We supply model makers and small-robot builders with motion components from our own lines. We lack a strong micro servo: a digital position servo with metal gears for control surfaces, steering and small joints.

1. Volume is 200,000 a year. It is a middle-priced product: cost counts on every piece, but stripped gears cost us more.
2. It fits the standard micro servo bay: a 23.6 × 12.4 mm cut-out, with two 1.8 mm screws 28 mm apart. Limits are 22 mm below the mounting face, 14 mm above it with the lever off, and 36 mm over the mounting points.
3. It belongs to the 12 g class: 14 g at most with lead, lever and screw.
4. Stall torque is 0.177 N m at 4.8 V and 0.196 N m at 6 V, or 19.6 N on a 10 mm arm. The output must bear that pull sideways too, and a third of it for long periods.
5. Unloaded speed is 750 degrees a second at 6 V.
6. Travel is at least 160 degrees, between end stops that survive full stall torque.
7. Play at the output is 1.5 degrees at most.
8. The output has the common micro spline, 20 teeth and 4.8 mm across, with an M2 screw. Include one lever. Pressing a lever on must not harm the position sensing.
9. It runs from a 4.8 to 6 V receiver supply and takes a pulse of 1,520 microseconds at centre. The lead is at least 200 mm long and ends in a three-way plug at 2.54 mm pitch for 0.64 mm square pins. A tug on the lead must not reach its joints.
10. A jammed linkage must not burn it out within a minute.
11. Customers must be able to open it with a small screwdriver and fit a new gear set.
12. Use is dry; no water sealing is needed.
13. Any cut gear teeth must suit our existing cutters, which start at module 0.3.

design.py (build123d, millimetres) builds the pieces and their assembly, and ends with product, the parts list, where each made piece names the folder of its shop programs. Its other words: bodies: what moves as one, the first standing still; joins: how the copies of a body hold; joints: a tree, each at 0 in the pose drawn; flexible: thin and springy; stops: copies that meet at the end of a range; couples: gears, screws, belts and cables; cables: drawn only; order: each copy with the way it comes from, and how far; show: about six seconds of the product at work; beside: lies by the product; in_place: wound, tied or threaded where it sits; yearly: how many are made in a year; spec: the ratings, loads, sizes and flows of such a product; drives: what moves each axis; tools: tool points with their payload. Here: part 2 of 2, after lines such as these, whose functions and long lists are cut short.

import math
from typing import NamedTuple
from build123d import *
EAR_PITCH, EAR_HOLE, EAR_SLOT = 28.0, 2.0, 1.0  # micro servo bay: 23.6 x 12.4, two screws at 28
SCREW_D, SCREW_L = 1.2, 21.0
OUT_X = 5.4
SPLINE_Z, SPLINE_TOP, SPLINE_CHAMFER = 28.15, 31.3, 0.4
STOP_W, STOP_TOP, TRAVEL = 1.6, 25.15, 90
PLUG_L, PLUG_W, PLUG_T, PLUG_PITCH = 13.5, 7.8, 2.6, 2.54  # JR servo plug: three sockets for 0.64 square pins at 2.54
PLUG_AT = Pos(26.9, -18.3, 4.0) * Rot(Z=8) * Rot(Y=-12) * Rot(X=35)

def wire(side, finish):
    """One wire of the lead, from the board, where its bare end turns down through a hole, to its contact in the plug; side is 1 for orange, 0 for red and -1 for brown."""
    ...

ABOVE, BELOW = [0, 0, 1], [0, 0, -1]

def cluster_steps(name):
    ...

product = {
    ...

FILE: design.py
    # Supply: 4.8 to 6 V from the receiver, red (plus) and brown (ground) wires to J1, on 28 AWG wire and 3 A contacts: 1 A at stall, 2.3 A at most in a reversal.
    # Logic rail: 3.3 V, 10 mA, from regulator U2; it feeds controller U1 and the potentiometer.
    # Motor: H-bridge of Q1 to Q4 (5 A or more, each gate driven), by its two tabs soldered into the board. Potentiometer: three legs in the board, wiper to the ADC of U1.
    # Overload: U1 reads the motor's current at shunt R2, limits it to 1 A, and cuts it back to 0.4 A (0.8 W in the motor) after 2 s of stall.
    # Command: the orange wire, a pulse of 1520 us at centre, through R1 to U1. No brake and no stop button: cutting the supply removes the drive.
    # The three wires are one ribbon, and the tongue flattens them where they leave the case; they are drawn round
    "cables": [wire(-1, "#6b2f26 plastic"), wire(0, "#d8322c plastic"), wire(1, "#f58a2a plastic")],
    "order": [
        {"group": "motor", "steps": [{"put": ["Motor-1", "Motor rotor-1"]}, {"put": ["Motor pinion-1"], "from": ABOVE, "travel": 4}]},
        cluster_steps("First"),
        cluster_steps("Second"),
        cluster_steps("Third"),
        {"group": "top", "steps": [{"put": ["Top case-1"]}, {"put": ["Bearing inner-1", "Bearing outer-1"], "from": BELOW, "travel": 11}]},
        {"group": "plug", "steps": [
            {"put": ["Plug housing-1"]},
            {"put": ["Plug contact-1", "Plug contact-2", "Plug contact-3"], "from": list(-PLUG_AT.x_axis.direction), "travel": PLUG_L},
        ]},
        {"put": ["Middle case-1"]},
        {"put": ["Gear pin-1"], "from": ABOVE, "travel": 5},
        {"put": ["Bush-1"], "from": ABOVE, "travel": 5},
        {"put": ["@motor"], "from": BELOW, "travel": 16},
        {"put": ["Potentiometer-1", "Potentiometer rotor-1"], "from": BELOW, "travel": 15},  # with its wiper centred
        {"put": ["Sensor shaft-1"], "from": ABOVE, "travel": 9},  # its flats along the case's width, down to its flange
        {"put": ["@First gear"], "from": ABOVE, "travel": 11},
        {"put": ["@Second gear"], "from": ABOVE, "travel": 11},
        {"put": ["@Third gear"], "from": ABOVE, "travel": 9},
        {"put": ["Output gear-1"], "from": ABOVE, "travel": 7},  # lug at mid travel, a metered drop of compound on the socket's floor
        {"put": ["@top"], "from": ABOVE, "travel": 15},  # after teeth, pin and shaft have had a synthetic PTFE grease
        {"put": ["@plug"], "from": ABOVE, "travel": 10},  # its lead is soldered into the loose board, and comes with it
        {"put": ["Control board-1"], "from": BELOW, "travel": 3},  # all its joints are on the underside
        {"put": ["Bottom cover-1"], "from": BELOW, "travel": 5},
        {"put": [f"Case screw-{k}" for k in (1, 2, 3, 4)], "from": BELOW, "travel": SCREW_L + 2},
        {"put": ["Label-1"], "from": ABOVE, "travel": 9},
        {"put": ["Twist tie-1"], "in_place": "wound"},
        {"put": ["Horn-1"], "from": ABOVE, "travel": 10},
        {"put": ["Horn screw-1"], "from": ABOVE, "travel": 6},
    ],
    "show": [
        {"move": {"output": 60}, "seconds": 1.0},
        {"move": {"output": -60}, "seconds": 1.5},
        {"move": {"output": TRAVEL}, "seconds": 1.5},
        {"move": {"output": -TRAVEL}, "seconds": 1.5},
        {"move": {"output": 0}, "seconds": 1.0},
    ],
    "beside": ["Horn-1", "Horn screw-1"],
    "spec": {
        "grams": 13.9,
        "volts": 6,
        "watts": 6,
        "mates": [["Top case-1", f"holes {EAR_PITCH:g}"], ["Output gear-1", "M2"]],
        "loads": [{"joint": "output", "newton_metres": 0.196}, {"on": "Output gear-1", "newtons": 19.6, "way": [0, 1, 0], "at": [OUT_X, 0, SPLINE_TOP]}],
        "work": [{"drive": "rotor", "by": "motor", "out": "output", "travel": 2 * TRAVEL, "newtons": 196, "rated": 1.4}],
    },
}
